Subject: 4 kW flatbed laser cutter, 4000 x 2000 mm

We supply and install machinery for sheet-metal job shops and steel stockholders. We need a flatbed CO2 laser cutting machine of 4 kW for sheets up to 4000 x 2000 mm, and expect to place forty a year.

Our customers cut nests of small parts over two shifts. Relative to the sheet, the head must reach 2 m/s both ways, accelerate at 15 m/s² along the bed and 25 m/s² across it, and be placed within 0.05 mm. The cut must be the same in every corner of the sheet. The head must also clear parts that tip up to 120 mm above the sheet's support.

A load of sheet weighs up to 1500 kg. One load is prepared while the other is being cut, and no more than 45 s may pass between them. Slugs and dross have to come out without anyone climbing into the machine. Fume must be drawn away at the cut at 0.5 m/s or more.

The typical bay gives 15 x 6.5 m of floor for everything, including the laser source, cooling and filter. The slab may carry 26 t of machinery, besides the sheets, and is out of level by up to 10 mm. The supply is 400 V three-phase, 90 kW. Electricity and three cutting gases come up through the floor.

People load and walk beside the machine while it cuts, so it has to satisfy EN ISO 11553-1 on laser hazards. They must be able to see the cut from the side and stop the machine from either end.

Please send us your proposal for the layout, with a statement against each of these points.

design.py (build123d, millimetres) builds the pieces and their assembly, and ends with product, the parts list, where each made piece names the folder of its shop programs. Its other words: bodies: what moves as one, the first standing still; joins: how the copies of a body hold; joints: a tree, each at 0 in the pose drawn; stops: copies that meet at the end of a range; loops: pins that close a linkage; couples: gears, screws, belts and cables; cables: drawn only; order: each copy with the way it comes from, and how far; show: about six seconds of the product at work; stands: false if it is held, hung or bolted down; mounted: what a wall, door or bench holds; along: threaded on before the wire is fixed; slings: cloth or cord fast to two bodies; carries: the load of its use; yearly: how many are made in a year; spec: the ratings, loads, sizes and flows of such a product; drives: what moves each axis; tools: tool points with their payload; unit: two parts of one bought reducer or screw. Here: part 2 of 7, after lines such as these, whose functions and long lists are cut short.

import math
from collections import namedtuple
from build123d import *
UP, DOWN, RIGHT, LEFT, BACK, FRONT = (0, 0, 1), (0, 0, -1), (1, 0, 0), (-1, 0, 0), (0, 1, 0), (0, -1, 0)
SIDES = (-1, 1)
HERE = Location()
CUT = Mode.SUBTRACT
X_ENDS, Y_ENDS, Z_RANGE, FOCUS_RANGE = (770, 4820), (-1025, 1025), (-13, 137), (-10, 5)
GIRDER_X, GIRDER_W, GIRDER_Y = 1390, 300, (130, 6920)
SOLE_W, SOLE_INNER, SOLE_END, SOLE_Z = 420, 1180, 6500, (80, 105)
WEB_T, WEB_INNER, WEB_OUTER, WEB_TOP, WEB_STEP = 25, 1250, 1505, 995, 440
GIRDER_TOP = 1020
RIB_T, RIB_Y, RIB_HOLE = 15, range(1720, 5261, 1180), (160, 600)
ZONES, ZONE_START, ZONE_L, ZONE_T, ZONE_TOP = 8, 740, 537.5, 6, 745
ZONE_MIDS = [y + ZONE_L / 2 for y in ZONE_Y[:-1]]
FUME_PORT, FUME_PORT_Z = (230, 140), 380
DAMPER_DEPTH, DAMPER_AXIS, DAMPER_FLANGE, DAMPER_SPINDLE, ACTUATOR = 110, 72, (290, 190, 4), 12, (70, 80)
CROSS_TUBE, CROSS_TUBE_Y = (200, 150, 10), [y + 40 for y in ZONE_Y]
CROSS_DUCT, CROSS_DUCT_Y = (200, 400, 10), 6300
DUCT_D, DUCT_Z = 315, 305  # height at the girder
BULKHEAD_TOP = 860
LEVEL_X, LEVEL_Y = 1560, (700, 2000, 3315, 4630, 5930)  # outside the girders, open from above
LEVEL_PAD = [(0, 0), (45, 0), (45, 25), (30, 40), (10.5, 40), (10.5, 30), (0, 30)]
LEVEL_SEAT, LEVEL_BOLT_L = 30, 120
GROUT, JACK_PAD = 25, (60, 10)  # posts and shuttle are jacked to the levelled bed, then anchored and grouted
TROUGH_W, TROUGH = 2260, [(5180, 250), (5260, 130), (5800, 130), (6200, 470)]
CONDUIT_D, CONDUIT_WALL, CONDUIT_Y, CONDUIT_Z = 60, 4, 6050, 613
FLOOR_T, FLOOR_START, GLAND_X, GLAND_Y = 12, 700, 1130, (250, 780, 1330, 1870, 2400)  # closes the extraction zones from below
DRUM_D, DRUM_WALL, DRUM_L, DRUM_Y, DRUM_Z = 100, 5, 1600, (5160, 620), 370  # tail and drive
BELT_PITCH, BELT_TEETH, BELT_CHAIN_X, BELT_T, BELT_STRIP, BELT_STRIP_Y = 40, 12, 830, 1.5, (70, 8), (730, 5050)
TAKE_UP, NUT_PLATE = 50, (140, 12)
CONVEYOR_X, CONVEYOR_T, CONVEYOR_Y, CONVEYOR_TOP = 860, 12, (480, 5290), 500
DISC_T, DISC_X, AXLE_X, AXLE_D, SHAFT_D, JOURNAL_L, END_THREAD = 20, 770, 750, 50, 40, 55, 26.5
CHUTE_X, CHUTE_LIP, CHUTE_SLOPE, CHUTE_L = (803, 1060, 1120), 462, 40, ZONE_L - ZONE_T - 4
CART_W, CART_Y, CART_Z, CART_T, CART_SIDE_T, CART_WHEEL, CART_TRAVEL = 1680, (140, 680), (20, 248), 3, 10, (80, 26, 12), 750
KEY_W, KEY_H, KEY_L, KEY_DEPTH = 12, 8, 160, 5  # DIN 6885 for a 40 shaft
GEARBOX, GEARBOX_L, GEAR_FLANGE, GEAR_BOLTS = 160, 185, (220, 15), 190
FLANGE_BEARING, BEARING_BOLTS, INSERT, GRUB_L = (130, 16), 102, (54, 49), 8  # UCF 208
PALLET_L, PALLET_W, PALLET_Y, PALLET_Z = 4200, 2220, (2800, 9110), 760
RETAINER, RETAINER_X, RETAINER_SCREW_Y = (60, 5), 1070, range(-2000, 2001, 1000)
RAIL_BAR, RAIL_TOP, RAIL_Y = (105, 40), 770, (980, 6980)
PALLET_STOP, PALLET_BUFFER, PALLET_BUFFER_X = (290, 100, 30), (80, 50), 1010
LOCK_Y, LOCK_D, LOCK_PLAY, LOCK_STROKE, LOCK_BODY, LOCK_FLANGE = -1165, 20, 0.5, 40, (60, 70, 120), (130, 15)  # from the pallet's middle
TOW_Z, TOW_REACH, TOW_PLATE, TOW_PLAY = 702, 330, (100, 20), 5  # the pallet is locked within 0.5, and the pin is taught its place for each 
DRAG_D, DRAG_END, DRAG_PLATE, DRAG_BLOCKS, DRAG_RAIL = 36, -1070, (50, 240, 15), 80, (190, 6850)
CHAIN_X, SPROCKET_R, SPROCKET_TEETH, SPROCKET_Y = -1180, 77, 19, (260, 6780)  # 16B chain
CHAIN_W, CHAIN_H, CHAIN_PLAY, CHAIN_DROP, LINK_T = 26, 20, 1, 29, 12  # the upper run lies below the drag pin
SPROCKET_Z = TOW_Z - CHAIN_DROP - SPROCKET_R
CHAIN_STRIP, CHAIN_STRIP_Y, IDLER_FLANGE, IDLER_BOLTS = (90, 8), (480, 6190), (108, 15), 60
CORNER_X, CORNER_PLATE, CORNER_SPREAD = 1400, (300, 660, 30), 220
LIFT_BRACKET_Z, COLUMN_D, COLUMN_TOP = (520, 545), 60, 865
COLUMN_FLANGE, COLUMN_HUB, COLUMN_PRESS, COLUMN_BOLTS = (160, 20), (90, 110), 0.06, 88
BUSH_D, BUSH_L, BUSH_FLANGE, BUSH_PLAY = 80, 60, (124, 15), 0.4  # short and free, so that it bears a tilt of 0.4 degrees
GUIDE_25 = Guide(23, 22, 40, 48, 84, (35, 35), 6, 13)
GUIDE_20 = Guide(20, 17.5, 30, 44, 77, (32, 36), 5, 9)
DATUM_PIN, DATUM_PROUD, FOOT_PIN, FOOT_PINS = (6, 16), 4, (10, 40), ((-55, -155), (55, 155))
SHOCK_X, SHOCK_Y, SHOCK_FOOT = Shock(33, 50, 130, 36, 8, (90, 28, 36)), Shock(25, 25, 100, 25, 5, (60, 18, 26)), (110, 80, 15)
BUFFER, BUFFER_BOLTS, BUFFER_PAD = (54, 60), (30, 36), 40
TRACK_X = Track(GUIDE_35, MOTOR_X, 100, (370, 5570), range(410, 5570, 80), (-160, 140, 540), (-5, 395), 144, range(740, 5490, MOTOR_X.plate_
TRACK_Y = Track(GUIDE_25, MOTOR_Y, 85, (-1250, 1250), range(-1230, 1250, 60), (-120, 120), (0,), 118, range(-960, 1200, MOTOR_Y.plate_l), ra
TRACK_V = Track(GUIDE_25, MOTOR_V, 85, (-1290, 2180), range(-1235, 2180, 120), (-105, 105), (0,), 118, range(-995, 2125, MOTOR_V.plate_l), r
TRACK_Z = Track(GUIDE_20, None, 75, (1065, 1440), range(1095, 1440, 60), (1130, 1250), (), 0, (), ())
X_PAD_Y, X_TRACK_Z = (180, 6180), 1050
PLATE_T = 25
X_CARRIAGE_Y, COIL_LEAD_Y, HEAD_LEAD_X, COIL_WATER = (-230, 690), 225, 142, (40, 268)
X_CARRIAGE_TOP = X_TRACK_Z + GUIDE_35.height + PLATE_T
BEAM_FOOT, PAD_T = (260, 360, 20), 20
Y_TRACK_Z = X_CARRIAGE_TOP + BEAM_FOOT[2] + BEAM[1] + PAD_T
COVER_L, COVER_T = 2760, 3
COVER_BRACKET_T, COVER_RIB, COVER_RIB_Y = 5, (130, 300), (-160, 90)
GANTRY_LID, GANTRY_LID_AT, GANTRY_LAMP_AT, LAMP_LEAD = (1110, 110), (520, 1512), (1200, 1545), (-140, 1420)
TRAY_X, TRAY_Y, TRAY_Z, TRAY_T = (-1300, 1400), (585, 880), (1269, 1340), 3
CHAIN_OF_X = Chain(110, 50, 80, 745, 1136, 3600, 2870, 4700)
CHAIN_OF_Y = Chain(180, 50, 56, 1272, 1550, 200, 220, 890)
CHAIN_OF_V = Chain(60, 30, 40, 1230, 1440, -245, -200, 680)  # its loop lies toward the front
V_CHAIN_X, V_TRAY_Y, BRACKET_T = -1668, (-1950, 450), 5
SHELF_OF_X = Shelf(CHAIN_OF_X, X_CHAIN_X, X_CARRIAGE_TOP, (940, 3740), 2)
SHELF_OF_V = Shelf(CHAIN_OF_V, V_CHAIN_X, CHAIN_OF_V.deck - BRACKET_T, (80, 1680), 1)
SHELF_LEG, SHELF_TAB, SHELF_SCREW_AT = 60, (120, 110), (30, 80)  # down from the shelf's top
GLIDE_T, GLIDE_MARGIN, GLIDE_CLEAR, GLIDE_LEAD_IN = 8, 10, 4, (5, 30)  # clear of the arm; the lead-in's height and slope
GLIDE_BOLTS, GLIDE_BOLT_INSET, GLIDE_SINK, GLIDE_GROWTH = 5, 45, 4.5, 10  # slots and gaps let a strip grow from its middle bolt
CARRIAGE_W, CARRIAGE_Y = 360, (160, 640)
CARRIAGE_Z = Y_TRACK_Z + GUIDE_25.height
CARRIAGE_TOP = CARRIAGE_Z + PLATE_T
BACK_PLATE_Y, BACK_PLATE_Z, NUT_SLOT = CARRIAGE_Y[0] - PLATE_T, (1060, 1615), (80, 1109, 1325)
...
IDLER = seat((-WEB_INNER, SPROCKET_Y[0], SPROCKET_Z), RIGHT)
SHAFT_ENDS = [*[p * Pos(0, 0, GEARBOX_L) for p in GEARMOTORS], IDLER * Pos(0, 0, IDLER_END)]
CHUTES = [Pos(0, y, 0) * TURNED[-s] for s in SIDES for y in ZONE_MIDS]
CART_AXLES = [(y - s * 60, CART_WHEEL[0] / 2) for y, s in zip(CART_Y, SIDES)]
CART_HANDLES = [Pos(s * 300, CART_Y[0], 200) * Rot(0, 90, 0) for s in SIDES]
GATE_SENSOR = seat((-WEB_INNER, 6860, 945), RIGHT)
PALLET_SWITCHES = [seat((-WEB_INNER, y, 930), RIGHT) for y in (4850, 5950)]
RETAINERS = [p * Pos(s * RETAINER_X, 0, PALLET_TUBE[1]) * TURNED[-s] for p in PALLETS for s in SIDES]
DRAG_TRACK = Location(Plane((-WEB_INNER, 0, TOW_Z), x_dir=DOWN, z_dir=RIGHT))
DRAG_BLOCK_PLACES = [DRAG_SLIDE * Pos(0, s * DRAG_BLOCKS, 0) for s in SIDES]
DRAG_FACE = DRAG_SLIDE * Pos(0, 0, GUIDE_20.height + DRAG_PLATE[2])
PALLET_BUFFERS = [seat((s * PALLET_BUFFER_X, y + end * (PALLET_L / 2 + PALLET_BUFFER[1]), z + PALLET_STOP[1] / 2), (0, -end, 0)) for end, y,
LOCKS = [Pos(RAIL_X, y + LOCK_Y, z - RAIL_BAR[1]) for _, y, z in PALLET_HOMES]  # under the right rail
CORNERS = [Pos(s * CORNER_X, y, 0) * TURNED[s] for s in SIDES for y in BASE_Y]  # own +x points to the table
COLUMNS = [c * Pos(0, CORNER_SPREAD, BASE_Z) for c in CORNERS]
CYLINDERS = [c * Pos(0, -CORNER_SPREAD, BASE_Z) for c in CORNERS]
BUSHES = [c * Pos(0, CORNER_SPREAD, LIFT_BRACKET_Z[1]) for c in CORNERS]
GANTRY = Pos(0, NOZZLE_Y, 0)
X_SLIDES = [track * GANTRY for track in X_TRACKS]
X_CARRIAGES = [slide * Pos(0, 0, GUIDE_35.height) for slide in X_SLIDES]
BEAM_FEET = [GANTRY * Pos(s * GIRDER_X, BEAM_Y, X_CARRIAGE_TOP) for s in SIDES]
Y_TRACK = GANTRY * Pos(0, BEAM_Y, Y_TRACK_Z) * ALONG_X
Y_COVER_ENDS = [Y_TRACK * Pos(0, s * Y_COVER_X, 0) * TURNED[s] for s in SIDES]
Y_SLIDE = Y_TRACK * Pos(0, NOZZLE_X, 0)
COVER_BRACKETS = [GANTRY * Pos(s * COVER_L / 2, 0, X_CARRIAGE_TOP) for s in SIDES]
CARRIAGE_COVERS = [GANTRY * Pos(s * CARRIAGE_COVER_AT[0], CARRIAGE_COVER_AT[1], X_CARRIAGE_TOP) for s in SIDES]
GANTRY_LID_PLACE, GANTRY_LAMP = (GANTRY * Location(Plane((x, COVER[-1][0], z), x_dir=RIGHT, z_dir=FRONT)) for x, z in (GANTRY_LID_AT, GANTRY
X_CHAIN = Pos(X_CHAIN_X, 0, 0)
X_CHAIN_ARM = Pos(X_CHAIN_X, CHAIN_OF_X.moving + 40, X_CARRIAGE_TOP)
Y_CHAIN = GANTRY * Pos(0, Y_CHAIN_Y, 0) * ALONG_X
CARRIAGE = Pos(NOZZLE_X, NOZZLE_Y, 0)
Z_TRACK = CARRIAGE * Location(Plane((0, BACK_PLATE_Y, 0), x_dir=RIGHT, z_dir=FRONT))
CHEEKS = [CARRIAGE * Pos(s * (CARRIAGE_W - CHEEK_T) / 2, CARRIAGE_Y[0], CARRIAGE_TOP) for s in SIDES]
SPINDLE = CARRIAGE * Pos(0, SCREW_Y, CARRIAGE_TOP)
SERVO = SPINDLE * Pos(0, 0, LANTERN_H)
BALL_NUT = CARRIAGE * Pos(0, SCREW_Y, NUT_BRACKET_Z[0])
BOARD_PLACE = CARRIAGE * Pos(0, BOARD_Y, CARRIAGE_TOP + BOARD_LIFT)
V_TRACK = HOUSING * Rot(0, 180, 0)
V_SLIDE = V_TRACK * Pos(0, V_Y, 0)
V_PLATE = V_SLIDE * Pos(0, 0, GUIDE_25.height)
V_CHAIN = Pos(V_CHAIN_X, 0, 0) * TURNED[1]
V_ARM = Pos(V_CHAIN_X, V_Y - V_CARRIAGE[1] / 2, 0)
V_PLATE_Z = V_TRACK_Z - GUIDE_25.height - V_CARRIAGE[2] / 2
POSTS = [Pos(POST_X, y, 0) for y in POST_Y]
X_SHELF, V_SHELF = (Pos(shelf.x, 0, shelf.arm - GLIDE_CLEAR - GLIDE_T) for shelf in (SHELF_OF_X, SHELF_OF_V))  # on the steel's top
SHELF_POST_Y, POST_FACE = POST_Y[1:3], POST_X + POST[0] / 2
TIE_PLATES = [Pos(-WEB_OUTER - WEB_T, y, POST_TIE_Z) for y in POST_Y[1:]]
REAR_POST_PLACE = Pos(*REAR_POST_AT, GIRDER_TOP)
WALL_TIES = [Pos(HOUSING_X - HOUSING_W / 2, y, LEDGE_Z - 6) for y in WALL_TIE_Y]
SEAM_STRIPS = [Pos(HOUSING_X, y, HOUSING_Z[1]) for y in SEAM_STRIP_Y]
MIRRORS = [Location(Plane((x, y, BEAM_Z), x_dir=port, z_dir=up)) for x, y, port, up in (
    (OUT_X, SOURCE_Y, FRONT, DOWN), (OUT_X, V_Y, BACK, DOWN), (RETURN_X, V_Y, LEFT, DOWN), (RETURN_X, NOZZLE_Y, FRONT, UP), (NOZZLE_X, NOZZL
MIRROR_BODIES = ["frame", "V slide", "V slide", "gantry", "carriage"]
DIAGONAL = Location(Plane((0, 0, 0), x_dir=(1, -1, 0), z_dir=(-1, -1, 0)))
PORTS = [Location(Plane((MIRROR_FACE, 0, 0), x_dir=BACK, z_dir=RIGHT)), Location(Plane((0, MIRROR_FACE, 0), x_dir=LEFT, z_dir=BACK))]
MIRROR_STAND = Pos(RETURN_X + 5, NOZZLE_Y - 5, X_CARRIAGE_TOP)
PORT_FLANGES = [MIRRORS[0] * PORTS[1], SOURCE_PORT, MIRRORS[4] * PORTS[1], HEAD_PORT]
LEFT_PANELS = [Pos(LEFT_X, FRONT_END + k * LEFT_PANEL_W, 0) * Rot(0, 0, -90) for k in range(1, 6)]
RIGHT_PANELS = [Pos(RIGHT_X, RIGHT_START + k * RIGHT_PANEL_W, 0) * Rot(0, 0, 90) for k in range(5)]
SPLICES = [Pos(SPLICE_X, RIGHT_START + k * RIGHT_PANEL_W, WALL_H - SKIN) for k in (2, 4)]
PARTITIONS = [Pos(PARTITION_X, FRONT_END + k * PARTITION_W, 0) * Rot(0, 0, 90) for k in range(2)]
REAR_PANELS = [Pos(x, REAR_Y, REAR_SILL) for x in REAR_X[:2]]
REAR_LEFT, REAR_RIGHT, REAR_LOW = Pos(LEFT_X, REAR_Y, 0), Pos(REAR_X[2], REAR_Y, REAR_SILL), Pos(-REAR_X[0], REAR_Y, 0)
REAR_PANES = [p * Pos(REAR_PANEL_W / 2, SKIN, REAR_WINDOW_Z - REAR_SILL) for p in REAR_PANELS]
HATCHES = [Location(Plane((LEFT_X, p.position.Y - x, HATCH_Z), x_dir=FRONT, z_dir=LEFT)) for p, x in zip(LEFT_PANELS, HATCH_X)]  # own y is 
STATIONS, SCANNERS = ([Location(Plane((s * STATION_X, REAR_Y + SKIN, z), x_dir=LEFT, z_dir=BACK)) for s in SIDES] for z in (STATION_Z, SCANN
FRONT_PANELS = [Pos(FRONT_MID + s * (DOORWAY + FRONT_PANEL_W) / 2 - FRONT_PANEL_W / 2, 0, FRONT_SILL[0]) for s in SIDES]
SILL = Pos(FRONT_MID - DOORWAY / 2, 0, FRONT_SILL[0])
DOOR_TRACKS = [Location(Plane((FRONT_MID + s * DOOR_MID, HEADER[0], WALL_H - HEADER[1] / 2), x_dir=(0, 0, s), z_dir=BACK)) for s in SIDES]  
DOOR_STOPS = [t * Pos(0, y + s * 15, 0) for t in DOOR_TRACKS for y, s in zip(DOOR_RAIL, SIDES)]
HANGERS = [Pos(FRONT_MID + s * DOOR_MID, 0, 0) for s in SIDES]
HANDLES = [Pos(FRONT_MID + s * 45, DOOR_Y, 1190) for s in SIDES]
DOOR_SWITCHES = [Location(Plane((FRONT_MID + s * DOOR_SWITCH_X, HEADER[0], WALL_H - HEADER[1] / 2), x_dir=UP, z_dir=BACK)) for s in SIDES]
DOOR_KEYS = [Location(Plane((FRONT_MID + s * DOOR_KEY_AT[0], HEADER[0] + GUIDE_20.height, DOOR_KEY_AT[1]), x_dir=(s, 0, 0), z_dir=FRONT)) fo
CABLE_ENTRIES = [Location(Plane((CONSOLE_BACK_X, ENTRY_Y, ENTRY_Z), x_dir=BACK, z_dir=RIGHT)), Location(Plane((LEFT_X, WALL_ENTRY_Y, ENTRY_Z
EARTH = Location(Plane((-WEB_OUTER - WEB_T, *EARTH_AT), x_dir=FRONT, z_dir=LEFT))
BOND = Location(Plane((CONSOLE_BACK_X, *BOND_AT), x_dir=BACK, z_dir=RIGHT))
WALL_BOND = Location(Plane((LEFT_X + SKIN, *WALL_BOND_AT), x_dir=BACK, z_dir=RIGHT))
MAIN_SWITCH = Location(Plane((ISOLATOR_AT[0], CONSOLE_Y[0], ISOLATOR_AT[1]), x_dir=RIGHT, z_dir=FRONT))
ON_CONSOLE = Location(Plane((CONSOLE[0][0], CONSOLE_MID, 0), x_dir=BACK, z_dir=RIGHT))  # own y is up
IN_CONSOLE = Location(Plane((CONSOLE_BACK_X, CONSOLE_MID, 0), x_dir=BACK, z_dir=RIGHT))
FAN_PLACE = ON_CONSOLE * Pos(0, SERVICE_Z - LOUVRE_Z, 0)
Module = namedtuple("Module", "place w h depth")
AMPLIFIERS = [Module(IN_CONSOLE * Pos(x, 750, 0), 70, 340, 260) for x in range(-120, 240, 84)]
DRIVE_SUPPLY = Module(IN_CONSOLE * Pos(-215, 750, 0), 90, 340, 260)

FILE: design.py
SWITCHGEAR = [Module(IN_CONSOLE * Pos(x, z, 0), w, 130, depth) for x, z, w, depth in (
    (-222, 330, 105, 100), (-125, 330, 70, 150), (-53, 330, 54, 90), (6, 330, 45, 120), (61, 330, 45, 120), (128, 330, 70, 125), (195, 330, 45, 110), (250, 330, 45, 115),
    (-100, CNC_Z, 140, 90), (30, CNC_Z, 70, 190), (120, CNC_Z, 45, 110))]
FUSES, CONTACTOR, BREAKER, PUMP_STARTER, BELT_STARTER, CONTROL_SUPPLY, PROTECTOR, SAFETY_RELAY, IO_MODULE, PALLET_AMPLIFIER, FOCUS_DRIVER = SWITCHGEAR
LID_PLACE = Pos(CONSOLE_LID_X, CONSOLE_MID, CONSOLE[2][1])
STOP_BUTTON = seat((CONSOLE[0][0], *STOP_AT), RIGHT)
STACK_LIGHT = Pos(STACK_AT[0], CONSOLE_Y[1], STACK_AT[1])
LAMP_PLACES = [STACK_LIGHT * Pos(0, 36, STACK_POLE + k * LAMP_H) for k in range(4)]
GAS_VALVES = Location(Plane((GAS_CABINET[0][0] + SKIN, -200, 1200), x_dir=BACK, z_dir=RIGHT))
GAS_HATCH_PLACE = Location(Plane((*[(a + b) / 2 for a, b in zip(*GAS_CABINET[2:4])], GAS_VALVES.position.Z), x_dir=(1, 1, 0), z_dir=(1, -1, 0)))
STAND_X = [SOURCE_X[0] + 150, SOURCE_X[1] - 150]
STAND_Y = [SOURCE_SIDE[0] - 10, SOURCE_SIDE[1] + 10]
STAND_Z = SOURCE_Z[0] - STAND_TUBE[1]
STAND_SOLES = [Pos(x, y, 0) * TURNED[s] for x, s in zip(STAND_X, SIDES) for y in STAND_Y]
LEVELLERS += [p * Pos(STAND_LEVEL, 0, 0) for p in STAND_SOLES]
STAND_BEARERS = [Pos(sum(STAND_X) / 2, y, STAND_Z + STAND_TUBE[1] / 2) for y in STAND_Y]


def rails_on(track, places):
    return [p * Pos(s * track.gauge, 0, 0) for p in places for s in SIDES]


def blocks_on(track, slides):
    return [p * Pos(s * track.gauge, y, 0) for p in slides for s in SIDES for y in track.blocks]


def coils_on(track, slides):
    return [p * Pos(0, y, 0) for p in slides for y in track.coils]


def plates_on(track, places):
    return [p * Pos(0, y, 0) for p in places for y in track.plates]


def datum_pins_on(track, places):
    return [p * Pos(track.gauge + (track.guide.rail_w + DATUM_PIN[0]) / 2, y, DATUM_PROUD) for p in places for y in track.pins]


def strikers_on(track, shock, slides, faces):
    return [p * Pos(0, y - s * shock.striker[1] / 2, track.guide.height) for p in slides for y, s in zip(faces, SIDES)]


def shocks_on(shock, places, ends, faces):
    """Beyond each end of the stroke; a shock absorber's own origin is its nose, and its body lies toward -y."""
    return [p * Pos(0, end + y + s * shock.gap, 0) * TURNED[s] for p in places for end, y, s in zip(ends, faces, SIDES)]


def strip_length(shelf):
    return (shelf.glide[1] - shelf.glide[0]) / shelf.strips - GLIDE_GROWTH


def strips_on(shelf, place):
    return [place * Pos(0, shelf.glide[0] + (k + 0.5) * (strip_length(shelf) + GLIDE_GROWTH), 0) for k in range(shelf.strips)]


def strip_bolts(shelf):
    return [(0, (k / (GLIDE_BOLTS - 1) - 0.5) * (strip_length(shelf) - 2 * GLIDE_BOLT_INSET)) for k in range(GLIDE_BOLTS)]


X_GLIDES, V_GLIDES = strips_on(SHELF_OF_X, X_SHELF), strips_on(SHELF_OF_V, V_SHELF)
X_SCALES = [t * Pos(-s * TRACK_X.scale, 0, 0) for t, s in zip(X_TRACKS, SIDES)]
READ_HEADS = [*[c * Pos(-s * TRACK_X.scale, -60, 0) for c, s in zip(X_CARRIAGES, SIDES)],
              Y_SLIDE * Pos(TRACK_Y.scale, 0, GUIDE_25.height), V_SLIDE * Pos(TRACK_V.scale, 0, GUIDE_25.height)]
X_FACES, Y_FACES = [y - s * 2 for y, s in zip(X_CARRIAGE_Y, SIDES)], about(CARRIAGE_W)
X_STRIKERS, Y_STRIKERS = strikers_on(TRACK_X, SHOCK_X, X_SLIDES, X_FACES), strikers_on(TRACK_Y, SHOCK_Y, [Y_SLIDE], Y_FACES)
X_SHOCKS, Y_SHOCKS = shocks_on(SHOCK_X, X_TRACKS, X_ENDS, X_FACES), shocks_on(SHOCK_Y, [Y_TRACK], Y_ENDS, Y_FACES)
BUFFERS = [rail * Pos(0, y + s * (BUFFER[1] / 2 + 2), 0) * TURNED[s] for rail in rails_on(TRACK_V, [V_TRACK]) for y, s in zip(TRACK_V.ends, SIDES)]
X_PINS, Y_PINS, V_PINS = datum_pins_on(TRACK_X, X_TRACKS), datum_pins_on(TRACK_Y, [Y_TRACK]), datum_pins_on(TRACK_V, [V_TRACK])



def grid(a, b, z, way=UP):
    return [seat((x, y, z), way) for x, y in corners(a, b)]


def pair(a, z, along_y=False):
    return [seat((0, s * a / 2, z) if along_y else (s * a / 2, 0, z)) for s in SIDES]


def rail_screws(track, places, length, body="frame"):
    return Screws(track.guide.screw, length, [seat((0, y, track.guide.seat)) for y in track.screws], rails_on(track, places), body)


def magnet_screws(track, places, body="frame"):
    motor = track.motor
    row = [(k - (motor.plate_screws - 1) / 2) * motor.plate_pitch for k in range(motor.plate_screws)]
    return Screws(5, 16, [seat((s * (motor.track_w / 2 - 8), y, motor.base)) for s in SIDES for y in row], plates_on(track, places), body)


def shock_screws(shock, places, body):
    return Screws(10, 30, grid(SHOCK_FOOT[0] - 26, SHOCK_FOOT[1] - 30, SHOCK_FOOT[2]), [p * Pos(0, -shock.stroke - 20 - SHOCK_FOOT[1] / 2, 0) for p in places], body)


def hatch_screws(size, inset, places, body="frame"):
    return Screws(5, 10, grid(size[0] - HATCH_LAP, size[1] - 2 * inset, SKIN), places, body, "Button")


def block_screws(track, slides, length, grip, body):
    return Screws(track.guide.screw, length, grid(*track.guide.holes, track.guide.height + grip), blocks_on(track, slides), body)


def coil_screws(track, slides, length, grip, body):
    return Screws(track.motor.screw, length, grid(*track.motor.holes, track.guide.height + grip), coils_on(track, slides), body)


def port_screws(place, body, length=12):
    return Screws(5, length, grid(PORT_BOLTS, PORT_BOLTS, PORT_FLANGE[1]), [place], body)


def bolted(seats, places=(HERE,), body="frame", grip=2 * SKIN, length=12):
    return Screws(6, length, seats, places, body, "Button", grip)


def seams(places, heights=SEAM_Z):
    """Bolts through the side flange at each panel's origin, into its neighbour."""
    return bolted([seat((SKIN, FLANGE_HOLE, z), RIGHT) for z in heights], places)


TAIL_BEARING_SCREWS, DRUM_BEARING_SCREWS = (Screws(12, length, grid(BEARING_BOLTS, BEARING_BOLTS, FLANGE_BEARING[1]), places) for length, places in ((40, DRUM_BEARINGS[:2]), (30, DRUM_BEARINGS[2:])))
CONVEYOR_DRIVE_SCREWS = Screws(12, 30, grid(GEAR_BOLTS, GEAR_BOLTS, GEAR_FLANGE[1]), [CONVEYOR_DRIVE])
PALLET_DRIVE_SCREWS = Screws(12, 30, grid(GEAR_BOLTS, GEAR_BOLTS, GEAR_FLANGE[1]), [PALLET_DRIVE])
AXLE_SCREW, SHAFT_SCREW, IDLER_SCREW = (Screws(12, 30, [seat((0, 0, 6))], [place], body) for place, body in zip(SHAFT_ENDS, ("drive drum", "pallet sprocket", "frame")))
IDLER_FLANGE_SCREWS = Screws(10, 30, grid(IDLER_BOLTS, IDLER_BOLTS, IDLER_FLANGE[1]), [IDLER])
# The drag rail and the door rails, which only guide, are screwed at every third hole of their grid; the other holes and the rails' shims aren't drawn
DRAG_RAIL_SCREWS = Screws(5, 16, [seat((0, y, GUIDE_20.seat)) for y in range(DRAG_RAIL[0] + 90, DRAG_RAIL[1], 180)], [DRAG_TRACK])
DRAG_BLOCK_SCREWS = Screws(5, 20, grid(*GUIDE_20.holes, GUIDE_20.height + DRAG_PLATE[2]), DRAG_BLOCK_PLACES, "drag link")
DRAG_LINK_SCREWS = Screws(8, 25, pair(84, LINK_T, True), [DRAG_FACE], "drag link")
BED_BUFFER_SCREWS, LIFT_BUFFER_SCREWS = (Screws(10, 40, [seat((0, 0, -PALLET_STOP[2]), DOWN)], places, body) for places, body in ((PALLET_BUFFERS[:2], "frame"), (PALLET_BUFFERS[2:], "lift")))
BED_LOCK_SCREWS, LIFT_LOCK_SCREWS = (Screws(8, 30, [seat((0, s * (LOCK_FLANGE[0] / 2 - 13), -LOCK_FLANGE[1]), DOWN) for s in SIDES], places, body) for places, body in ((LOCKS[:1], "frame"), (LOCKS[1:], "lift")))
DAMPER_SCREWS = Screws(6, 16, grid(DAMPER_FLANGE[0] - 24, DAMPER_FLANGE[1] - 20, DAMPER_FLANGE[2]), DAMPERS)
CART_HANDLE_SCREWS = Screws(6, 12, [seat((0, CART_T, s * 70), BACK) for s in SIDES], CART_HANDLES, "scrap cart", "Button")
COLUMN_SCREWS = Screws(12, 40, grid(COLUMN_BOLTS, COLUMN_BOLTS, COLUMN_FLANGE[1]), COLUMNS)
CHUTE_SCREWS = Screws(8, 16, [seat((CHUTE_X[2] - 25, s * (CHUTE_L / 2 - 22), CROSS_TOP + 4)) for s in SIDES], CHUTES)
GATE_SCREWS = Screws(8, 25, pair(56, 10, True), [GATE_SENSOR])
SWITCH_SCREWS = Screws(5, 30, pair(24, 20), PALLET_SWITCHES)
RETAINER_SCREWS = [Screws(6, 12, [seat((10, y, RETAINER[1])) for y in RETAINER_SCREW_Y], RETAINERS[2 * k:2 * k + 2], body, "Button") for k, body in enumerate(("pallet A", "pallet B"))]
CYLINDER_SCREWS = Screws(12, 40, grid(100, 100, 20), CYLINDERS)
ROD_SCREWS = Screws(16, 50, [seat((0, -CORNER_SPREAD, LIFT_BRACKET_Z[1]))], CORNERS, "lift")
BUSH_SCREWS = Screws(8, 30, grid(72, 72, BUSH_FLANGE[1]), BUSHES, "lift")

X_RAIL_SCREWS, X_MAGNET_SCREWS = rail_screws(TRACK_X, X_TRACKS, 30), magnet_screws(TRACK_X, X_TRACKS)
X_BLOCK_SCREWS, X_COIL_SCREWS = block_screws(TRACK_X, X_SLIDES, 25, 16, "gantry"), coil_screws(TRACK_X, X_SLIDES, 25, 16, "gantry")
Y_RAIL_SCREWS, Y_MAGNET_SCREWS = rail_screws(TRACK_Y, [Y_TRACK], 25, "gantry"), magnet_screws(TRACK_Y, [Y_TRACK], "gantry")
Y_BLOCK_SCREWS, Y_COIL_SCREWS = block_screws(TRACK_Y, [Y_SLIDE], 25, 18, "carriage"), coil_screws(TRACK_Y, [Y_SLIDE], 25, 18, "carriage")
V_RAIL_SCREWS, V_MAGNET_SCREWS = rail_screws(TRACK_V, [V_TRACK], 25), magnet_screws(TRACK_V, [V_TRACK])
V_BLOCK_SCREWS, V_COIL_SCREWS = block_screws(TRACK_V, [V_SLIDE], 20, 13, "V slide"), coil_screws(TRACK_V, [V_SLIDE], 20, 13, "V slide")
Z_RAIL_SCREWS, Z_BLOCK_SCREWS = rail_screws(TRACK_Z, [Z_TRACK], 20, "carriage"), block_screws(TRACK_Z, [Z_TRACK], 20, 14, "Z slide")
X_HEAD_SCREWS, Y_HEAD_SCREWS, V_HEAD_SCREWS = (Screws(4, length, pair(30, length - 6, True), heads, body) for length, heads, body in (
    (25, READ_HEADS[:2], "gantry"), (25, READ_HEADS[2:3], "carriage"), (20, READ_HEADS[3:], "V slide")))
X_BUFFER_SCREWS, Y_BUFFER_SCREWS = shock_screws(SHOCK_X, X_SHOCKS, "frame"), shock_screws(SHOCK_Y, Y_SHOCKS, "gantry")
V_BUFFER_SCREWS = Screws(8, 35, grid(*BUFFER_BOLTS, 23), BUFFERS)
X_STRIKER_SCREWS, Y_STRIKER_SCREWS = (Screws(d, 30, [seat((k * pitch, 0, grip)) for k in (-1, 0, 1)], places, body) for d, pitch, grip, places, body in (
    (8, 30, 16, X_STRIKERS, "gantry"), (6, 18, 18, Y_STRIKERS, "carriage")))

FOOT_SCREWS = Screws(10, 40, [seat((x, s * 155, BEAM_FOOT[2])) for x in (-105, 0, 105) for s in SIDES], BEAM_FEET, "gantry")
TRAY_SCREWS = Screws(6, 12, [seat((x, TRAY_Y[0] + TRAY_T, TRAY_Z[0] + 29), BACK) for x in range(-1200, 1400, 500)], [GANTRY], "gantry", "Button")
COVER_SCREWS = Screws(8, 25, [b * seat((-s * 32, y, COVER_BRACKET_T)) for b, s in zip(COVER_BRACKETS, SIDES) for y in (-115, 20)], body="gantry")
CARRIAGE_COVER_SCREWS = Screws(5, 12, [seat((s * 50, 13, SKIN)) for s in SIDES], CARRIAGE_COVERS, "gantry", "Button")
GANTRY_LID_SCREWS = hatch_screws(GANTRY_LID, 20, [GANTRY_LID_PLACE], "gantry")
STAND_SCREWS = Screws(8, 25, grid(76, 170, 10), [MIRROR_STAND * Pos(-7, 0, 0)], "gantry")
ARM_SCREWS = Screws(8, 25, [seat((x, 0, 6)) for x in (122, 182)], [X_CHAIN_ARM], "gantry")

BACK_PLATE_SCREWS = Screws(8, 35, [seat((x, BACK_PLATE_Y + 9, CARRIAGE_Z + PLATE_T / 2), FRONT) for x in (-130, -35, 35, 130)], [CARRIAGE], "carriage")
CHEEK_SCREWS = Screws(6, 30, [*[seat((0, 7 - PLATE_T, z), FRONT) for z in (80, 160)], *[seat((0, y, 7 - PLATE_T), DOWN) for y in (40, 120)]], CHEEKS, "carriage")
SERVO_BOLTS = [(SERVO_PCD / 2 * math.cos(math.radians(a)), SERVO_PCD / 2 * math.sin(math.radians(a))) for a in range(45, 360, 90)]
LANTERN_SCREWS = Screws(6, 30, [seat((x, y, 7 - PLATE_T), DOWN) for x, y in SERVO_BOLTS], [SPINDLE], "carriage")
SERVO_SCREWS = Screws(6, 20, [seat((x, y, 8)) for x, y in SERVO_BOLTS], [SERVO], "carriage")
NUT_BRACKET_SCREWS = Screws(8, 25, [seat((s * 20, SLIDE_Y + 9, sum(NUT_BRACKET_Z) / 2), FRONT) for s in SIDES], [CARRIAGE], "Z slide")
BALL_NUT_SCREWS = Screws(6, 20, grid(36, 36, -10, DOWN), [BALL_NUT], "Z slide")
HEAD_SCREWS = Screws(6, 25, [seat((s * 88, SLIDE_Y - 12, z), FRONT) for s in SIDES for z in (1060, 1175)], [CARRIAGE], "Z slide")
SIDE_FACE = CARRIAGE_W / 2 + SKIN
HEAD_COVER_SCREWS = Screws(5, 12, [seat((s * SIDE_FACE, BACK_PLATE_Y + PLATE_T / 2, z), (s, 0, 0)) for s in SIDES for z in (1120, 1340)], [CARRIAGE], "carriage", "Button")
HOOD_SCREWS = Screws(5, 12, [seat((s * SIDE_FACE, y, z), (s, 0, 0)) for s in SIDES for y, z in ((240, 1465), (625, CARRIAGE_Z + PLATE_T / 2))], [CARRIAGE], "carriage", "Button")
CHAIN_BRACKET_SCREWS = Screws(6, 16, [seat((x, CARRIAGE_Y[1] - 24, CARRIAGE_TOP + BRACKET_T)) for x in (65, 125)], [CARRIAGE], "carriage")
BOARD_SCREWS = Screws(3, 16, grid(*BOARD_HOLES, BOARD[2]), [BOARD_PLACE], "carriage")

PILLAR_SCREWS = [Screws(8, 130, [seat((x, y, MIRROR_H / 2)) for x, y in MIRROR_FEET], [m], body) for m, body in zip(MIRRORS, MIRROR_BODIES)]
MIRROR_SCREWS = [Screws(6, 20, grid(92, 76, 10), [m * DIAGONAL], body) for m, body in zip(MIRRORS, MIRROR_BODIES)]
BELLOWS_SCREWS = [port_screws(MIRRORS[m] * PORTS[p], MIRROR_BODIES[m]) for m, p in ((0, 0), (1, 0), (2, 1), (3, 0), (3, 1), (4, 0))]
FLANGE_SCREWS = [port_screws(place, body) for place, body in zip(PORT_FLANGES, ("frame", "frame", "carriage", "Z slide"))]
GUARD_SCREWS = Screws(5, 12, [seat((-V_CARRIAGE[0] / 2 - 3, s * 55, V_CARRIAGE[2] / 2), LEFT) for s in SIDES], [V_PLATE], "V slide", "Button")
V_ARM_SCREWS = Screws(6, 16, [seat((s * 15, -BRACKET_T, V_PLATE_Z), FRONT) for s in SIDES], [V_ARM], "V slide", "Button")
V_TRAY_SCREWS = Screws(6, 12, [seat((POST[0] / 2 + TRAY_T, s * 30, CHAIN_OF_V.floor + 52), RIGHT) for s in SIDES], POSTS[:2], head="Button")
TIE_SCREWS = Screws(16, 40, [seat((-TIE_PLATE[0], y, z), LEFT) for y, z in corners(180, 150)], TIE_PLATES)
TROUGH_SCREWS = Screws(6, 12, [seat((s * 25, y, CHAIN_OF_X.floor)) for s in SIDES for y in POST_Y[1:3]], [X_CHAIN], head="Button")
REAR_POST_SCREWS = Screws(12, 40, [seat((x, y, 20)) for x in (110, 180) for y in (-55, 55)], [REAR_POST_PLACE])
SEAM_STRIP_SCREWS = Screws(6, 12, pair(200, SEAM_STRIP[2]), SEAM_STRIPS, head="Button")


def lip_screws(place, y, z, spread, body):
    return Screws(5, 12, [seat((s * spread, y, z + SKIN)) for s in SIDES], place, body, "Button")


X_COVER_FRAME_SCREWS = lip_screws(X_COVER_ENDS, -24, X_CARRIAGE_TOP - GIRDER_TOP, 90, "frame")
X_COVER_GANTRY_SCREWS = Screws(5, 12, [seat((s * 55, y - k * 14, PLATE_T + SKIN)) for s in SIDES for y, k in zip(X_CARRIAGE_Y, SIDES)], X_CARRIAGES, "gantry", "Button")
Y_COVER_GANTRY_SCREWS = lip_screws(Y_COVER_ENDS, -24, CARRIAGE_TOP - Y_TRACK_Z, 60, "gantry")

Y_COVER_CARRIAGE_SCREWS = Screws(5, 12, grid(80, CARRIAGE_W - 28, CARRIAGE_TOP - Y_TRACK_Z + SKIN), [Y_SLIDE], "carriage", "Button")


def chain_screws(chain, place, bodies, floor_t, length):
    """The fixed end is bolted through its tray; the moving end is screwed to its bracket, and over a shelf no tip stands out of it."""
    fixed, moving = ([seat((s * min(35, chain.width / 2 - 12), y + 40, z + 3)) for s in SIDES] for y, z in ((chain.fixed, chain.floor), (chain.moving, chain.deck)))
    return [bolted(fixed, [place], bodies[0], 3 + floor_t, 16), Screws(5, length, moving, [place], bodies[1], "Button")]


def shelf_screws(shelf, place, strips):
    """A shelf's screws into the posts, and its strips' bolts; these are only drawn snug, and their patch locks them."""
    tabs = [seat((POST_FACE + TRAY_T - shelf.x, y + s * SHELF_SCREW_AT[0], -SHELF_SCREW_AT[1]), RIGHT) for y in SHELF_POST_Y for s in SIDES]
    floor = GLIDE_T - GLIDE_SINK
    return Screws(6, 12, tabs, [place], head="Button"), bolted([seat((x, y, floor)) for x, y in strip_bolts(shelf)], strips, grip=floor + TRAY_T, length=16)


X_CHAIN_SCREWS, Y_CHAIN_SCREWS = chain_screws(CHAIN_OF_X, X_CHAIN, ("frame", "gantry"), 3, 8), chain_screws(CHAIN_OF_Y, Y_CHAIN, ("gantry", "carriage"), TRAY_T, 12)
V_CHAIN_SCREWS = chain_screws(CHAIN_OF_V, V_CHAIN, ("frame", "V slide"), TRAY_T, 8)

LEFT_SEAMS, RIGHT_SEAMS, PARTITION_SEAMS = seams(LEFT_PANELS), seams(RIGHT_PANELS), seams(PARTITIONS)
LEFT_END_SEAM = bolted([seat((LEFT_PANEL_W - SKIN, FLANGE_HOLE, z), LEFT) for z in SEAM_Z], LEFT_PANELS[:1])
RIGHT_END_SEAM = bolted([seat((RIGHT_PANEL_W - SKIN, FLANGE_HOLE, z), LEFT) for z in SEAM_Z], RIGHT_PANELS[-1:])
PARTITION_END_SEAM = bolted([seat((PARTITION_W - SKIN, FLANGE_HOLE, z), LEFT) for z in (500, *SEAM_Z[1:])], PARTITIONS[-1:])
REAR_SEAMS = seams([*REAR_PANELS, REAR_RIGHT], (120, 470, 820))
FRONT_SEAMS = seams([SILL, FRONT_PANELS[1]], (80, 310))
CABINET_SEAM = bolted([seat((FRONT_PANEL_W - SKIN, FLANGE_HOLE, z), LEFT) for z in (100, 1500)], FRONT_PANELS[1:])
LEFT_RAIL_SCREWS = bolted([seat((x, FLANGE_HOLE, WALL_H)) for x in (300, LEFT_PANEL_W - 300)], LEFT_PANELS)
CAP_SCREWS = bolted([seat((RIGHT_PANEL_W / 2 - 100, FLANGE_HOLE, WALL_H))], RIGHT_PANELS)
SPLICE_SCREWS = bolted([seat((0, y, SKIN)) for y in SPLICE_BOLTS], SPLICES, grip=SKIN + SPLICE[2], length=16)
GUSSET_SCREWS = bolted([seat((x, y, WALL_H + SKIN)) for x, y in ((1250, REAR_Y + FLANGE_HOLE), (1590, REAR_Y + FLANGE_HOLE), (1565, 6400))])
WALL_TIE_SCREWS = bolted([seat((-215, 0, 6 + SKIN))], WALL_TIES, grip=6 + SKIN, length=16)
REAR_PANE_SCREWS = bolted([seat((x, -2 * SKIN, z), FRONT) for x, z in (*corners(400, REAR_WINDOW[1] + PANE_LAP), *corners(REAR_WINDOW[0] + PANE_LAP, 370))], REAR_PANES, grip=3 * SKIN + PANE_T, length=20)
HATCH_SCREWS, GAS_HATCH_SCREWS = hatch_screws(HATCH, 80, HATCHES), hatch_screws(GAS_HATCH, 80, [GAS_HATCH_PLACE])
STATION_SCREWS, SCANNER_SCREWS = (Screws(6, 12, grid(size[0] - 30, size[1] - 30, -SKIN, DOWN), places, head="Button") for size, places in ((STATION, STATIONS), (SCANNER, SCANNERS)))
CONSOLE_ENTRY_BOLTS, WALL_ENTRY_BOLTS = (bolted(grid(CABLE_ENTRY[0] + 16, CABLE_ENTRY[1] + 16, 4), [place], grip=4 + wall, length=length)
                                         for place, wall, length in zip(CABLE_ENTRIES, (CONSOLE_BACK_T + SKIN, SKIN), (20, 16)))
HEADER_SCREWS = Screws(6, 12, [seat((x, FLANGE_HOLE, HEADER_Z - FRONT_SILL[0] - SKIN), DOWN) for x in (80, FRONT_PANEL_W - 80)], FRONT_PANELS, head="Button")
HEADER_END_SCREW = Screws(6, 70, [seat((HEADER_X[0] + 15, HEADER[0] / 2, WALL_H))])
STRUT_BOLT = bolted([seat((PARTITION_X - FLANGE_HOLE, STRUT_Y, WALL_H + 4))], grip=4 + SKIN, length=16)
STRUT_SCREW = Screws(6, 12, [seat((-1460, STRUT_Y, HOUSING_Z[1] + 4))], head="Button")
DOOR_RAIL_SCREWS = Screws(5, 16, [seat((0, y, GUIDE_20.seat)) for y in (-100, 80, 260, 440, 620)], DOOR_TRACKS)
DOOR_STOP_SCREWS = Screws(5, 30, [seat((0, 0, 24))], DOOR_STOPS)
DOOR_SWITCH_SCREWS = Screws(5, 30, pair(24, 24), DOOR_SWITCHES)
DOOR_NAMES = ("left door", "right door")
HANGER_SCREWS = [Screws(5, 10, [seat((x, s * DOOR_BLOCKS + y, GUIDE_20.height + 3)) for s in SIDES for x, y in corners(*GUIDE_20.holes)], [t], body, "Button") for t, body in zip(DOOR_TRACKS, DOOR_NAMES)]
DOOR_KEY_SCREWS = [Screws(5, 12, [seat((s * 8, 0, -3), DOWN) for s in SIDES], [key], body, "Button") for key, body in zip(DOOR_KEYS, DOOR_NAMES)]
DOOR_SCREWS = [bolted([seat((s * 200, DOOR_Y + FLANGE_HOLE, DOOR_Z[1] - SKIN), DOWN) for s in SIDES], [h], body, SKIN + 3) for h, body in zip(HANGERS, DOOR_NAMES)]
HANDLE_SCREWS = [Screws(6, 12, [seat((0, SKIN, s * 70), BACK) for s in SIDES], [h], body, "Button") for h, body in zip(HANDLES, DOOR_NAMES)]
SERVICE_SCREWS = Screws(5, 10, grid(SERVICE_OPENING[0] + 30, SERVICE_OPENING[1] - 100, SKIN), [ON_CONSOLE * Pos(0, SERVICE_Z, 0)], head="Button")
LID_SCREWS = Screws(5, 10, grid(CONSOLE_LID[0] - 30, CONSOLE_LID[1] - 30, SKIN), [LID_PLACE], head="Button")
CNC_SCREWS = Screws(5, 12, grid(CNC_PANEL[0] - 20, CNC_PANEL[1] - 20, 6), [ON_CONSOLE * Pos(0, CNC_Z, 0)], head="Button")
EARTH_SCREW = Screws(8, 16, [seat((0, 0, 2))], [EARTH])
BOND_BOLT = bolted([seat((0, 0, 2))], [BOND], grip=2 + CONSOLE_BACK_T + SKIN, length=20)
WALL_BOND_BOLT = bolted([seat((0, 0, 2))], [WALL_BOND])
ISOLATOR_SCREWS = Screws(6, 12, grid(ISOLATOR[0] - 30, ISOLATOR[1] - 30, -3, DOWN), [MAIN_SWITCH], head="Button")
FAN_SCREWS = Screws(5, 10, grid(FAN_TRAY[0] - 20, FAN_TRAY[1] - 20, SKIN), [FAN_PLACE], head="Button")
AMPLIFIER_SCREWS = Screws(5, 8, pair(360, 3, True), [m.place for m in (*AMPLIFIERS, DRIVE_SUPPLY)])
SWITCHGEAR_SCREWS = Screws(5, 8, pair(150, 3, True), [m.place for m in SWITCHGEAR])
STACK_SCREWS = Screws(5, 10, [seat((s * 25, 4, 0), BACK) for s in SIDES], [STACK_LIGHT], head="Button")
CLINCH_NUTS = [p for screws, grip in ((SERVICE_SCREWS, SKIN + 3), (CNC_SCREWS, 9), (LID_SCREWS, SKIN + 3), (STACK_SCREWS, 7), (GANTRY_LID_SCREWS, SKIN + COVER_T), (GAS_HATCH_SCREWS, 2 * SKIN),
                                      (HATCH_SCREWS, 2 * SKIN)) for p in screws.clinch_nuts(grip)]
GAS_SCREWS = Screws(6, 12, grid(200, 120, -SKIN, DOWN), [GAS_VALVES], head="Button")
SOURCE_SCREWS = Screws(8, 25, [seat((x, y + s * 15, SOURCE_Z[0] + 12)) for x in (STAND_X[0] + 120, STAND_X[1] - 120) for y, s in zip(STAND_Y, SIDES)])
DUCT_SCREWS = Screws(8, 25, [seat((-WEB_OUTER - WEB_T - 4, CROSS_DUCT_Y + y, DUCT_Z + z), LEFT) for y, z in corners(250, 250)])
X_SHELF_SCREWS, X_GLIDE_BOLTS = shelf_screws(SHELF_OF_X, X_SHELF, X_GLIDES)
V_SHELF_SCREWS, V_GLIDE_BOLTS = shelf_screws(SHELF_OF_V, V_SHELF, V_GLIDES)

# ---------------------------------------------------------------- frame


def make_sole_plate():
    with BuildPart() as part:
        block(about(SOLE_W), about(SOLE_END - GIRDER_Y[0]), (0, SOLE_Z[1] - SOLE_Z[0]))
        rounds(Plane.XY, [(SOLE_INNER + SOLE_W / 2 - LEVEL_X, y - SOLE_MID) for y in LEVEL_Y], 20, (0, PLATE_T), CUT)
    return part.part


def web():
    """The outline of all four girder webs; the rear end is stepped over the floor."""
    prism(Plane.YZ, [(GIRDER_Y[0], SOLE_Z[1]), (SOLE_END, SOLE_Z[1]), (SOLE_END, WEB_STEP), (GIRDER_Y[1], WEB_STEP), (GIRDER_Y[1], WEB_TOP), (GIRDER_Y[0], WEB_TOP)], about(WEB_T))


def fume_ports():
    for y in ZONE_MIDS:
        slab(Plane.YZ, about(FUME_PORT[0], y), about(FUME_PORT[1], FUME_PORT_Z), about(WEB_T), 40, CUT)
    slab(Plane.YZ, about(CROSS_DUCT[0] - 50, CROSS_DUCT_Y), about(CROSS_DUCT[1] - 80, DUCT_Z), about(WEB_T), 30, CUT)
    rounds(Plane.YZ, [(CONDUIT_Y, CONDUIT_Z)], CONDUIT_D + 0.4, about(WEB_T), CUT)


def make_left_inner_web():
    with BuildPart() as part:
        web()
        fume_ports()
        rounds(Plane.YZ, [(SPROCKET_Y[1], SPROCKET_Z)], 90, about(WEB_T), CUT)
        for screws in (PALLET_DRIVE_SCREWS, IDLER_FLANGE_SCREWS, GATE_SCREWS, SWITCH_SCREWS):
            tap(screws, INNER_WEBS[0], through=50)
        tap(DRAG_RAIL_SCREWS, INNER_WEBS[0])
        tap(DAMPER_SCREWS, INNER_WEBS[0])
    return part.part


def make_right_inner_web():
    with BuildPart() as part:
        web()
        fume_ports()
        tap(DAMPER_SCREWS, INNER_WEBS[1])
    return part.part


def make_left_outer_web():
    with BuildPart() as part:
        web()
        rounds(Plane.YZ, [(CROSS_DUCT_Y, DUCT_Z)], DUCT_D - 15, about(WEB_T), CUT)
        rounds(Plane.YZ, [(SPROCKET_Y[1] + y, SPROCKET_Z + z) for y, z in corners(GEAR_BOLTS, GEAR_BOLTS)], 40, about(WEB_T), CUT)  # driver access
        rounds(Plane.YZ, [(SPROCKET_Y[1], SPROCKET_Z)], 70, about(WEB_T), CUT)
        tap(TIE_SCREWS, OUTER_WEBS[0], through=50)
        tap(DUCT_SCREWS, OUTER_WEBS[0], through=30)
        tap(EARTH_SCREW, OUTER_WEBS[0], through=30)
    return part.part


def make_right_outer_web():
    with BuildPart() as part:
        web()
    return part.part


def make_top_plate():
    with BuildPart() as part:
        block(about(GIRDER_W), (0, GIRDER_Y[1] - GIRDER_Y[0]), (0, GIRDER_TOP - WEB_TOP))
        tap(REAR_POST_SCREWS, TOP_PLATES[0], through=50)
    return part.part


def make_rib(open_to_fumes):
    w, h = WEB_OUTER - WEB_INNER - WEB_T, WEB_TOP - SOLE_Z[1]
    with BuildPart() as part:
        slab(Plane.XZ, about(w), (0, h), about(RIB_T))
        if open_to_fumes:
            slab(Plane.XZ, about(RIB_HOLE[0]), about(RIB_HOLE[1], h / 2), about(RIB_T), 60, CUT)
    return part.part


def make_end_rib():
    return make_rib(False)


def make_duct_rib():
    return make_rib(True)


def make_track_pad():
    # The seats of all three tracks are ground, drilled and reamed after welding. They are too long for the mill, so a row of pins stands for the master rail's shoulder
    with BuildPart() as part:
        block(about(GIRDER_W - 4), X_PAD_Y, (GIRDER_TOP - X_TRACK_Z, 0))
        for screws in (X_RAIL_SCREWS, X_MAGNET_SCREWS, X_BUFFER_SCREWS):
            tap(screws, X_TRACKS[0])
        pin_holes(X_PINS[:len(TRACK_X.pins)], DATUM_PIN, X_TRACKS[0])
    return part.part


def make_floor_plate():
    with BuildPart() as part:
        block(about(2 * SOLE_INNER), (0, FLOOR_L), (-FLOOR_T, 0))
        rounds(Plane.XY, [(s * GLAND_X, y) for s in SIDES for y in GLAND_Y], 20.5, (-FLOOR_T, 0), CUT)  # for M20 cable glands, which aren't drawn; the rear plate's last two on each side are plugged
    return part.part


def make_zone_wall():
    """It bridges the conveyor, and is notched for the pallet's chain and drag pin on the left and for the rail on the right."""
    tunnel, roof, strips, drag, rail = CONVEYOR_FACE + 1, CONVEYOR_TOP + 20, SPROCKET_Z - SPROCKET_R - 30, TOW_Z - 25, RAIL_TOP - RAIL_BAR[1] - 5
    chain_x, tow_x, rail_x = CHAIN_STRIP[0] + 10 - WEB_INNER, TOW_PLATE[0] + 20 - PALLET_W / 2, WEB_INNER - RAIL_BAR[0] - 10
    with BuildPart() as part:
        prism(Plane.XZ, [(-WEB_INNER, CROSS_TOP), (-tunnel, CROSS_TOP), (-tunnel, roof), (tunnel, roof), (tunnel, CROSS_TOP), (WEB_INNER, CROSS_TOP), (WEB_INNER, rail), (rail_x, rail),
                         (rail_x, ZONE_TOP), (tow_x, ZONE_TOP), (tow_x, drag), (chain_x, drag), (chain_x, strips), (-WEB_INNER, strips)], about(ZONE_T), 3)
    return part.part


def make_damper():
    (w, h), (length, across) = FUME_PORT, ACTUATOR
    with BuildPart() as part:
        block(about(DAMPER_FLANGE[0]), about(DAMPER_FLANGE[1]), (0, DAMPER_FLANGE[2]), 6)
        block(about(w + 6), about(h + 6), (0, DAMPER_DEPTH))
        block((w / 2, w / 2 + length), about(across), (30, DAMPER_DEPTH), 4)
        block(about(w), about(h), (0, DAMPER_DEPTH), mode=CUT)
        rounds(Plane.YZ, [(0, DAMPER_AXIS)], DAMPER_SPINDLE + 0.1, (-w / 2 - 3, w / 2 + 30), CUT)
        clear(DAMPER_SCREWS, DAMPERS[0])
    return part.part


def make_damper_blade():
    w, h = FUME_PORT
    with BuildPart() as part:
        block(about(w - 0.4), about(h - 2), about(2, DAMPER_AXIS))
        rounds(Plane.YZ, [(0, DAMPER_AXIS)], DAMPER_SPINDLE, (-w / 2 - 3, w / 2 + 29))
    return part.part


def make_cross_tube():
    with BuildPart() as part:
        hollow_section(Plane.YZ, CROSS_TUBE, about(2 * WEB_INNER))
        tap(CHUTE_SCREWS, CROSS_TUBES[1], through=20)
    return part.part


def make_cross_duct():
    with BuildPart() as part:
        hollow_section(Plane.YZ, CROSS_DUCT, about(2 * WEB_INNER))
    return part.part


def make_conduit():
    with BuildPart() as part:
        rounds(Plane.YZ, [(0, 0)], CONDUIT_D, about(2 * (WEB_INNER + WEB_T)))
        rounds(Plane.YZ, [(0, 0)], CONDUIT_D - 2 * CONDUIT_WALL, about(2 * (WEB_INNER + WEB_T)), CUT)
    return part.part


def make_bulkhead():
    with BuildPart() as part:
        slab(Plane.XZ, about(2 * WEB_INNER), (0, BULKHEAD_TOP - SOLE_Z[1]), about(WEB_T))
        slab(Plane.XZ, about(CART_W + 100), (-30, CROSS_TOP - SOLE_Z[1]), about(WEB_T), 15, CUT)  # the scrap cart's way out
    return part.part


def make_scrap_trough():
    with BuildPart() as part:
        folded(Plane.YZ, [(TROUGH[0][0], TROUGH[0][1] - 20), (TROUGH[0][0], TROUGH[1][1]), *TROUGH[2:3], (TROUGH[3][0], TROUGH[3][1] - 60), TROUGH[3]], 4, about(TROUGH_W), 5)
    return part.part


def make_pallet_rail(y, place, lock, screws):
    """Left and right are alike; the right one guides a locking bolt."""
    with BuildPart() as part:
        block(about(RAIL_BAR[0]), (0, y[1] - y[0]), (-RAIL_BAR[1], 0))
        rounds(Plane.XY, [(0, lock.position.Y - y[0])], LOCK_D + LOCK_PLAY, (-RAIL_BAR[1], 0), CUT)
        tap(screws, place)
    return part.part


def make_bed_rail():
    return make_pallet_rail(RAIL_Y, BED_RAILS[1], LOCKS[0], BED_LOCK_SCREWS)


def cover_end(width, height):
    """An angle whose lip takes the fixed end of a pleated cover."""
    folded(Plane.YZ, [(0, 0), (0, height), (-40, height)], 6, about(width), 9)

def make_x_cover_end():
    with BuildPart() as part:
        cover_end(GIRDER_W - 20, X_CARRIAGE_TOP - GIRDER_TOP)
        tap(X_COVER_FRAME_SCREWS, X_COVER_ENDS[0], through=12)
    return part.part


def make_levelling_pad():
    with BuildPart() as part:
        turned(LEVEL_PAD)
    return part.part


def make_jack_pad():
    with BuildPart() as part:
        block(about(JACK_PAD[0]), about(JACK_PAD[0]), (0, JACK_PAD[1]), 6)
    return part.part


def make_levelling_bolt():
    with BuildPart() as part:
        with BuildSketch():
            RegularPolygon(NUT[20][0] / 2, 6, major_radius=False)
        extrude(amount=12.5)
        disc(20, (-LEVEL_BOLT_L, 0))
    return part.part


# ---------------------------------------------------------------- conveyor and pallet drive


def make_conveyor_side():
    with BuildPart() as part:
        slab(Plane.YZ, CONVEYOR_Y, (CROSS_TOP, CONVEYOR_TOP), about(CONVEYOR_T))
        slab(Plane.YZ, (DRUM_Y[0] - (TAKE_UP + AXLE_D) / 2 - 2, CONVEYOR_Y[1] + 30), about(AXLE_D + 4, DRUM_Z), about(CONVEYOR_T), 20, CUT)
        slab(Plane.YZ, about(AXLE_D + 4, DRUM_Y[1]), (DRUM_Z - AXLE_D / 2 - 2, CONVEYOR_TOP + 30), about(CONVEYOR_T), 20, CUT)
        slots(TAIL_BEARING_SCREWS, CONVEYOR_SIDES[0], BACK, TAKE_UP)  # the belt's slack is taken up here
        tap(DRUM_BEARING_SCREWS, *CONVEYOR_SIDES, through=30)
        tap(CONVEYOR_DRIVE_SCREWS, *CONVEYOR_SIDES, through=30)
    return part.part


def make_belt_strip():
    with BuildPart() as part:
        block(about(BELT_STRIP[0]), BELT_STRIP_Y, (-BELT_STRIP[1], 0))
    return part.part


def make_nut_plate():
    """Drops over the tail axle, behind the conveyor side."""
    size, t = NUT_PLATE
    with BuildPart() as part:
        block(about(size), about(size), (0, t), 8)
        block((-AXLE_D / 2 - 2, size), about(AXLE_D + 4), (0, t), 20, CUT)
        rounds(Plane.XY, corners(BEARING_BOLTS, BEARING_BOLTS), TAIL_BEARING_SCREWS.d, (0, t), CUT)
    return part.part


def make_drum_tube():
    with BuildPart() as part:
        disc(DRUM_D, about(DRUM_L))
        disc(DRUM_D - 2 * DRUM_WALL, about(DRUM_L), CUT)
    return part.part


def make_drum_disc():
    with BuildPart() as part:
        disc(DRUM_D - 2 * DRUM_WALL - 0.4, (0, DISC_T))
        disc(AXLE_D + 0.4, (0, DISC_T), CUT)
    return part.part


def axle_profile(journal):
    """From the shoulder, which lies in the conveyor side's outer face."""
    r, j, inner = AXLE_D / 2, SHAFT_D / 2 - 0.01, AXLE_X - CONVEYOR_FACE
    return [(0, inner), (r - 1, inner), (r, inner + 1), (r, 0), (j, 0), (j, journal - 1), (j - 1, journal), (0, journal)]


def keyway(start):
    slab(Plane.XZ, about(KEY_W), (start, start + KEY_L), (KEY_DEPTH - SHAFT_D / 2, -SHAFT_D), KEY_W / 2 - 0.01, CUT)


def make_drum_axle():
    with BuildPart() as part:
        turned(axle_profile(JOURNAL_L))
    return part.part


def make_drive_axle():
    with BuildPart() as part:
        turned(axle_profile(GEARBOX_L - 1))
        keyway(15)
        tapped([seat((0, 0, GEARBOX_L - 1))], 12, END_THREAD)
    return part.part


def make_key():
    with BuildPart() as part:
        slab(Plane.XZ, about(KEY_W), (0, KEY_L), (KEY_DEPTH - SHAFT_D / 2, KEY_DEPTH - SHAFT_D / 2 - KEY_H), KEY_W / 2 - 0.01)
    return part.part


def keyed_bore(z):
    disc(SHAFT_D, z, CUT)
    block(about(KEY_W), (0, SHAFT_D / 2 + 3.3), z, mode=CUT)


def chain_loop(span, x):
    """A chain that hangs on the tops of two sprockets, with room between its plates for their teeth."""
    with BuildSketch(Plane.YZ.offset(x - CHAIN_W / 2)) as sketch:
        with Locations((0, -CHAIN_PLAY)):
            SlotCenterToCenter(span, 2 * (SPROCKET_R + CHAIN_PLAY) + CHAIN_H)
            SlotCenterToCenter(span, 2 * (SPROCKET_R + CHAIN_PLAY) - CHAIN_H, mode=CUT)
    extrude(sketch.sketch, amount=CHAIN_W)
    for s in SIDES:
        block(about(17, x), about(260, s * span / 2), about(200), mode=CUT)


def make_scrap_belt():
    """Hinged plates between two side chains."""
    # The chains' rollers, and the hinges round the ends, aren't drawn
    span, r = DRUM_Y[0] - DRUM_Y[1], SPROCKET_R + CHAIN_PLAY
    with BuildPart() as part:
        with BuildSketch(Plane.YZ):
            with Locations((0, -CHAIN_PLAY)):
                SlotCenterToCenter(span, 2 * r + BELT_T)
                SlotCenterToCenter(span, 2 * r - BELT_T, mode=CUT)
                with GridLocations(BELT_PITCH, 2 * r, span // BELT_PITCH, 2):
                    Circle(4)
        extrude(amount=BELT_CHAIN_X - CHAIN_W / 2, both=True)
        for s in SIDES:
            chain_loop(span, s * BELT_CHAIN_X)
    return part.part


def make_belt_sprocket():
    with BuildPart() as part:
        sprocket_teeth(0, BELT_TEETH)
        disc(AXLE_D + 0.4, about(CHAIN_W + 4), CUT)
    return part.part


def make_cart_shell():
    (front, rear), (low, top) = CART_Y, CART_Z
    with BuildPart() as part:
        folded(Plane.YZ, [(front, top), (front, low), (rear, low), (rear, top)], CART_T, about(CART_W))
        clear(CART_HANDLE_SCREWS)
    return part.part


def make_cart_side():
    with BuildPart() as part:
        slab(Plane.YZ, CART_Y, (CART_Z[0] - 6, CART_Z[1]), about(CART_SIDE_T), 6)
        rounds(Plane.YZ, CART_AXLES, CART_WHEEL[2], about(CART_SIDE_T), CUT)
    return part.part


def make_cart_wheel():
    # Stud and ring are drawn as one
    d, w, stud = CART_WHEEL
    with BuildPart() as part:
        turned([(0, -CART_SIDE_T), (stud / 2, -CART_SIDE_T), (stud / 2, 0), (14, 0), (14, 2), (d / 2, 2), (d / 2, w), (0, w)])
        with BuildSketch(Plane.XY.offset(w)):
            RegularPolygon(4, 6, major_radius=False)
        extrude(amount=-8, mode=CUT)
    return part.part


def make_bearing_housing():
    with BuildPart() as part:
        block(about(FLANGE_BEARING[0]), about(FLANGE_BEARING[0]), (0, FLANGE_BEARING[1]), 14)
        disc(100, (0, 36))
        disc(INSERT[0] + 0.1, (0, 36), CUT)
        clear(TAIL_BEARING_SCREWS, DRUM_BEARINGS[0])
    return part.part


def make_bearing_insert():
    with BuildPart() as part:
        disc(INSERT[0], (0, INSERT[1]))
        disc(SHAFT_D, (0, INSERT[1]), CUT)
        holes(GRUBS, 6, GRUB_L + 2)
    return part.part


def make_set_screw():
    with BuildPart() as part:
        turned([(0, -GRUB_L), (2, -GRUB_L), (3, 1 - GRUB_L), (3, 0), (0, 0)])
        with BuildSketch():
            RegularPolygon(1.5, 6, major_radius=False)
        extrude(amount=-3.5, mode=CUT)
    return part.part
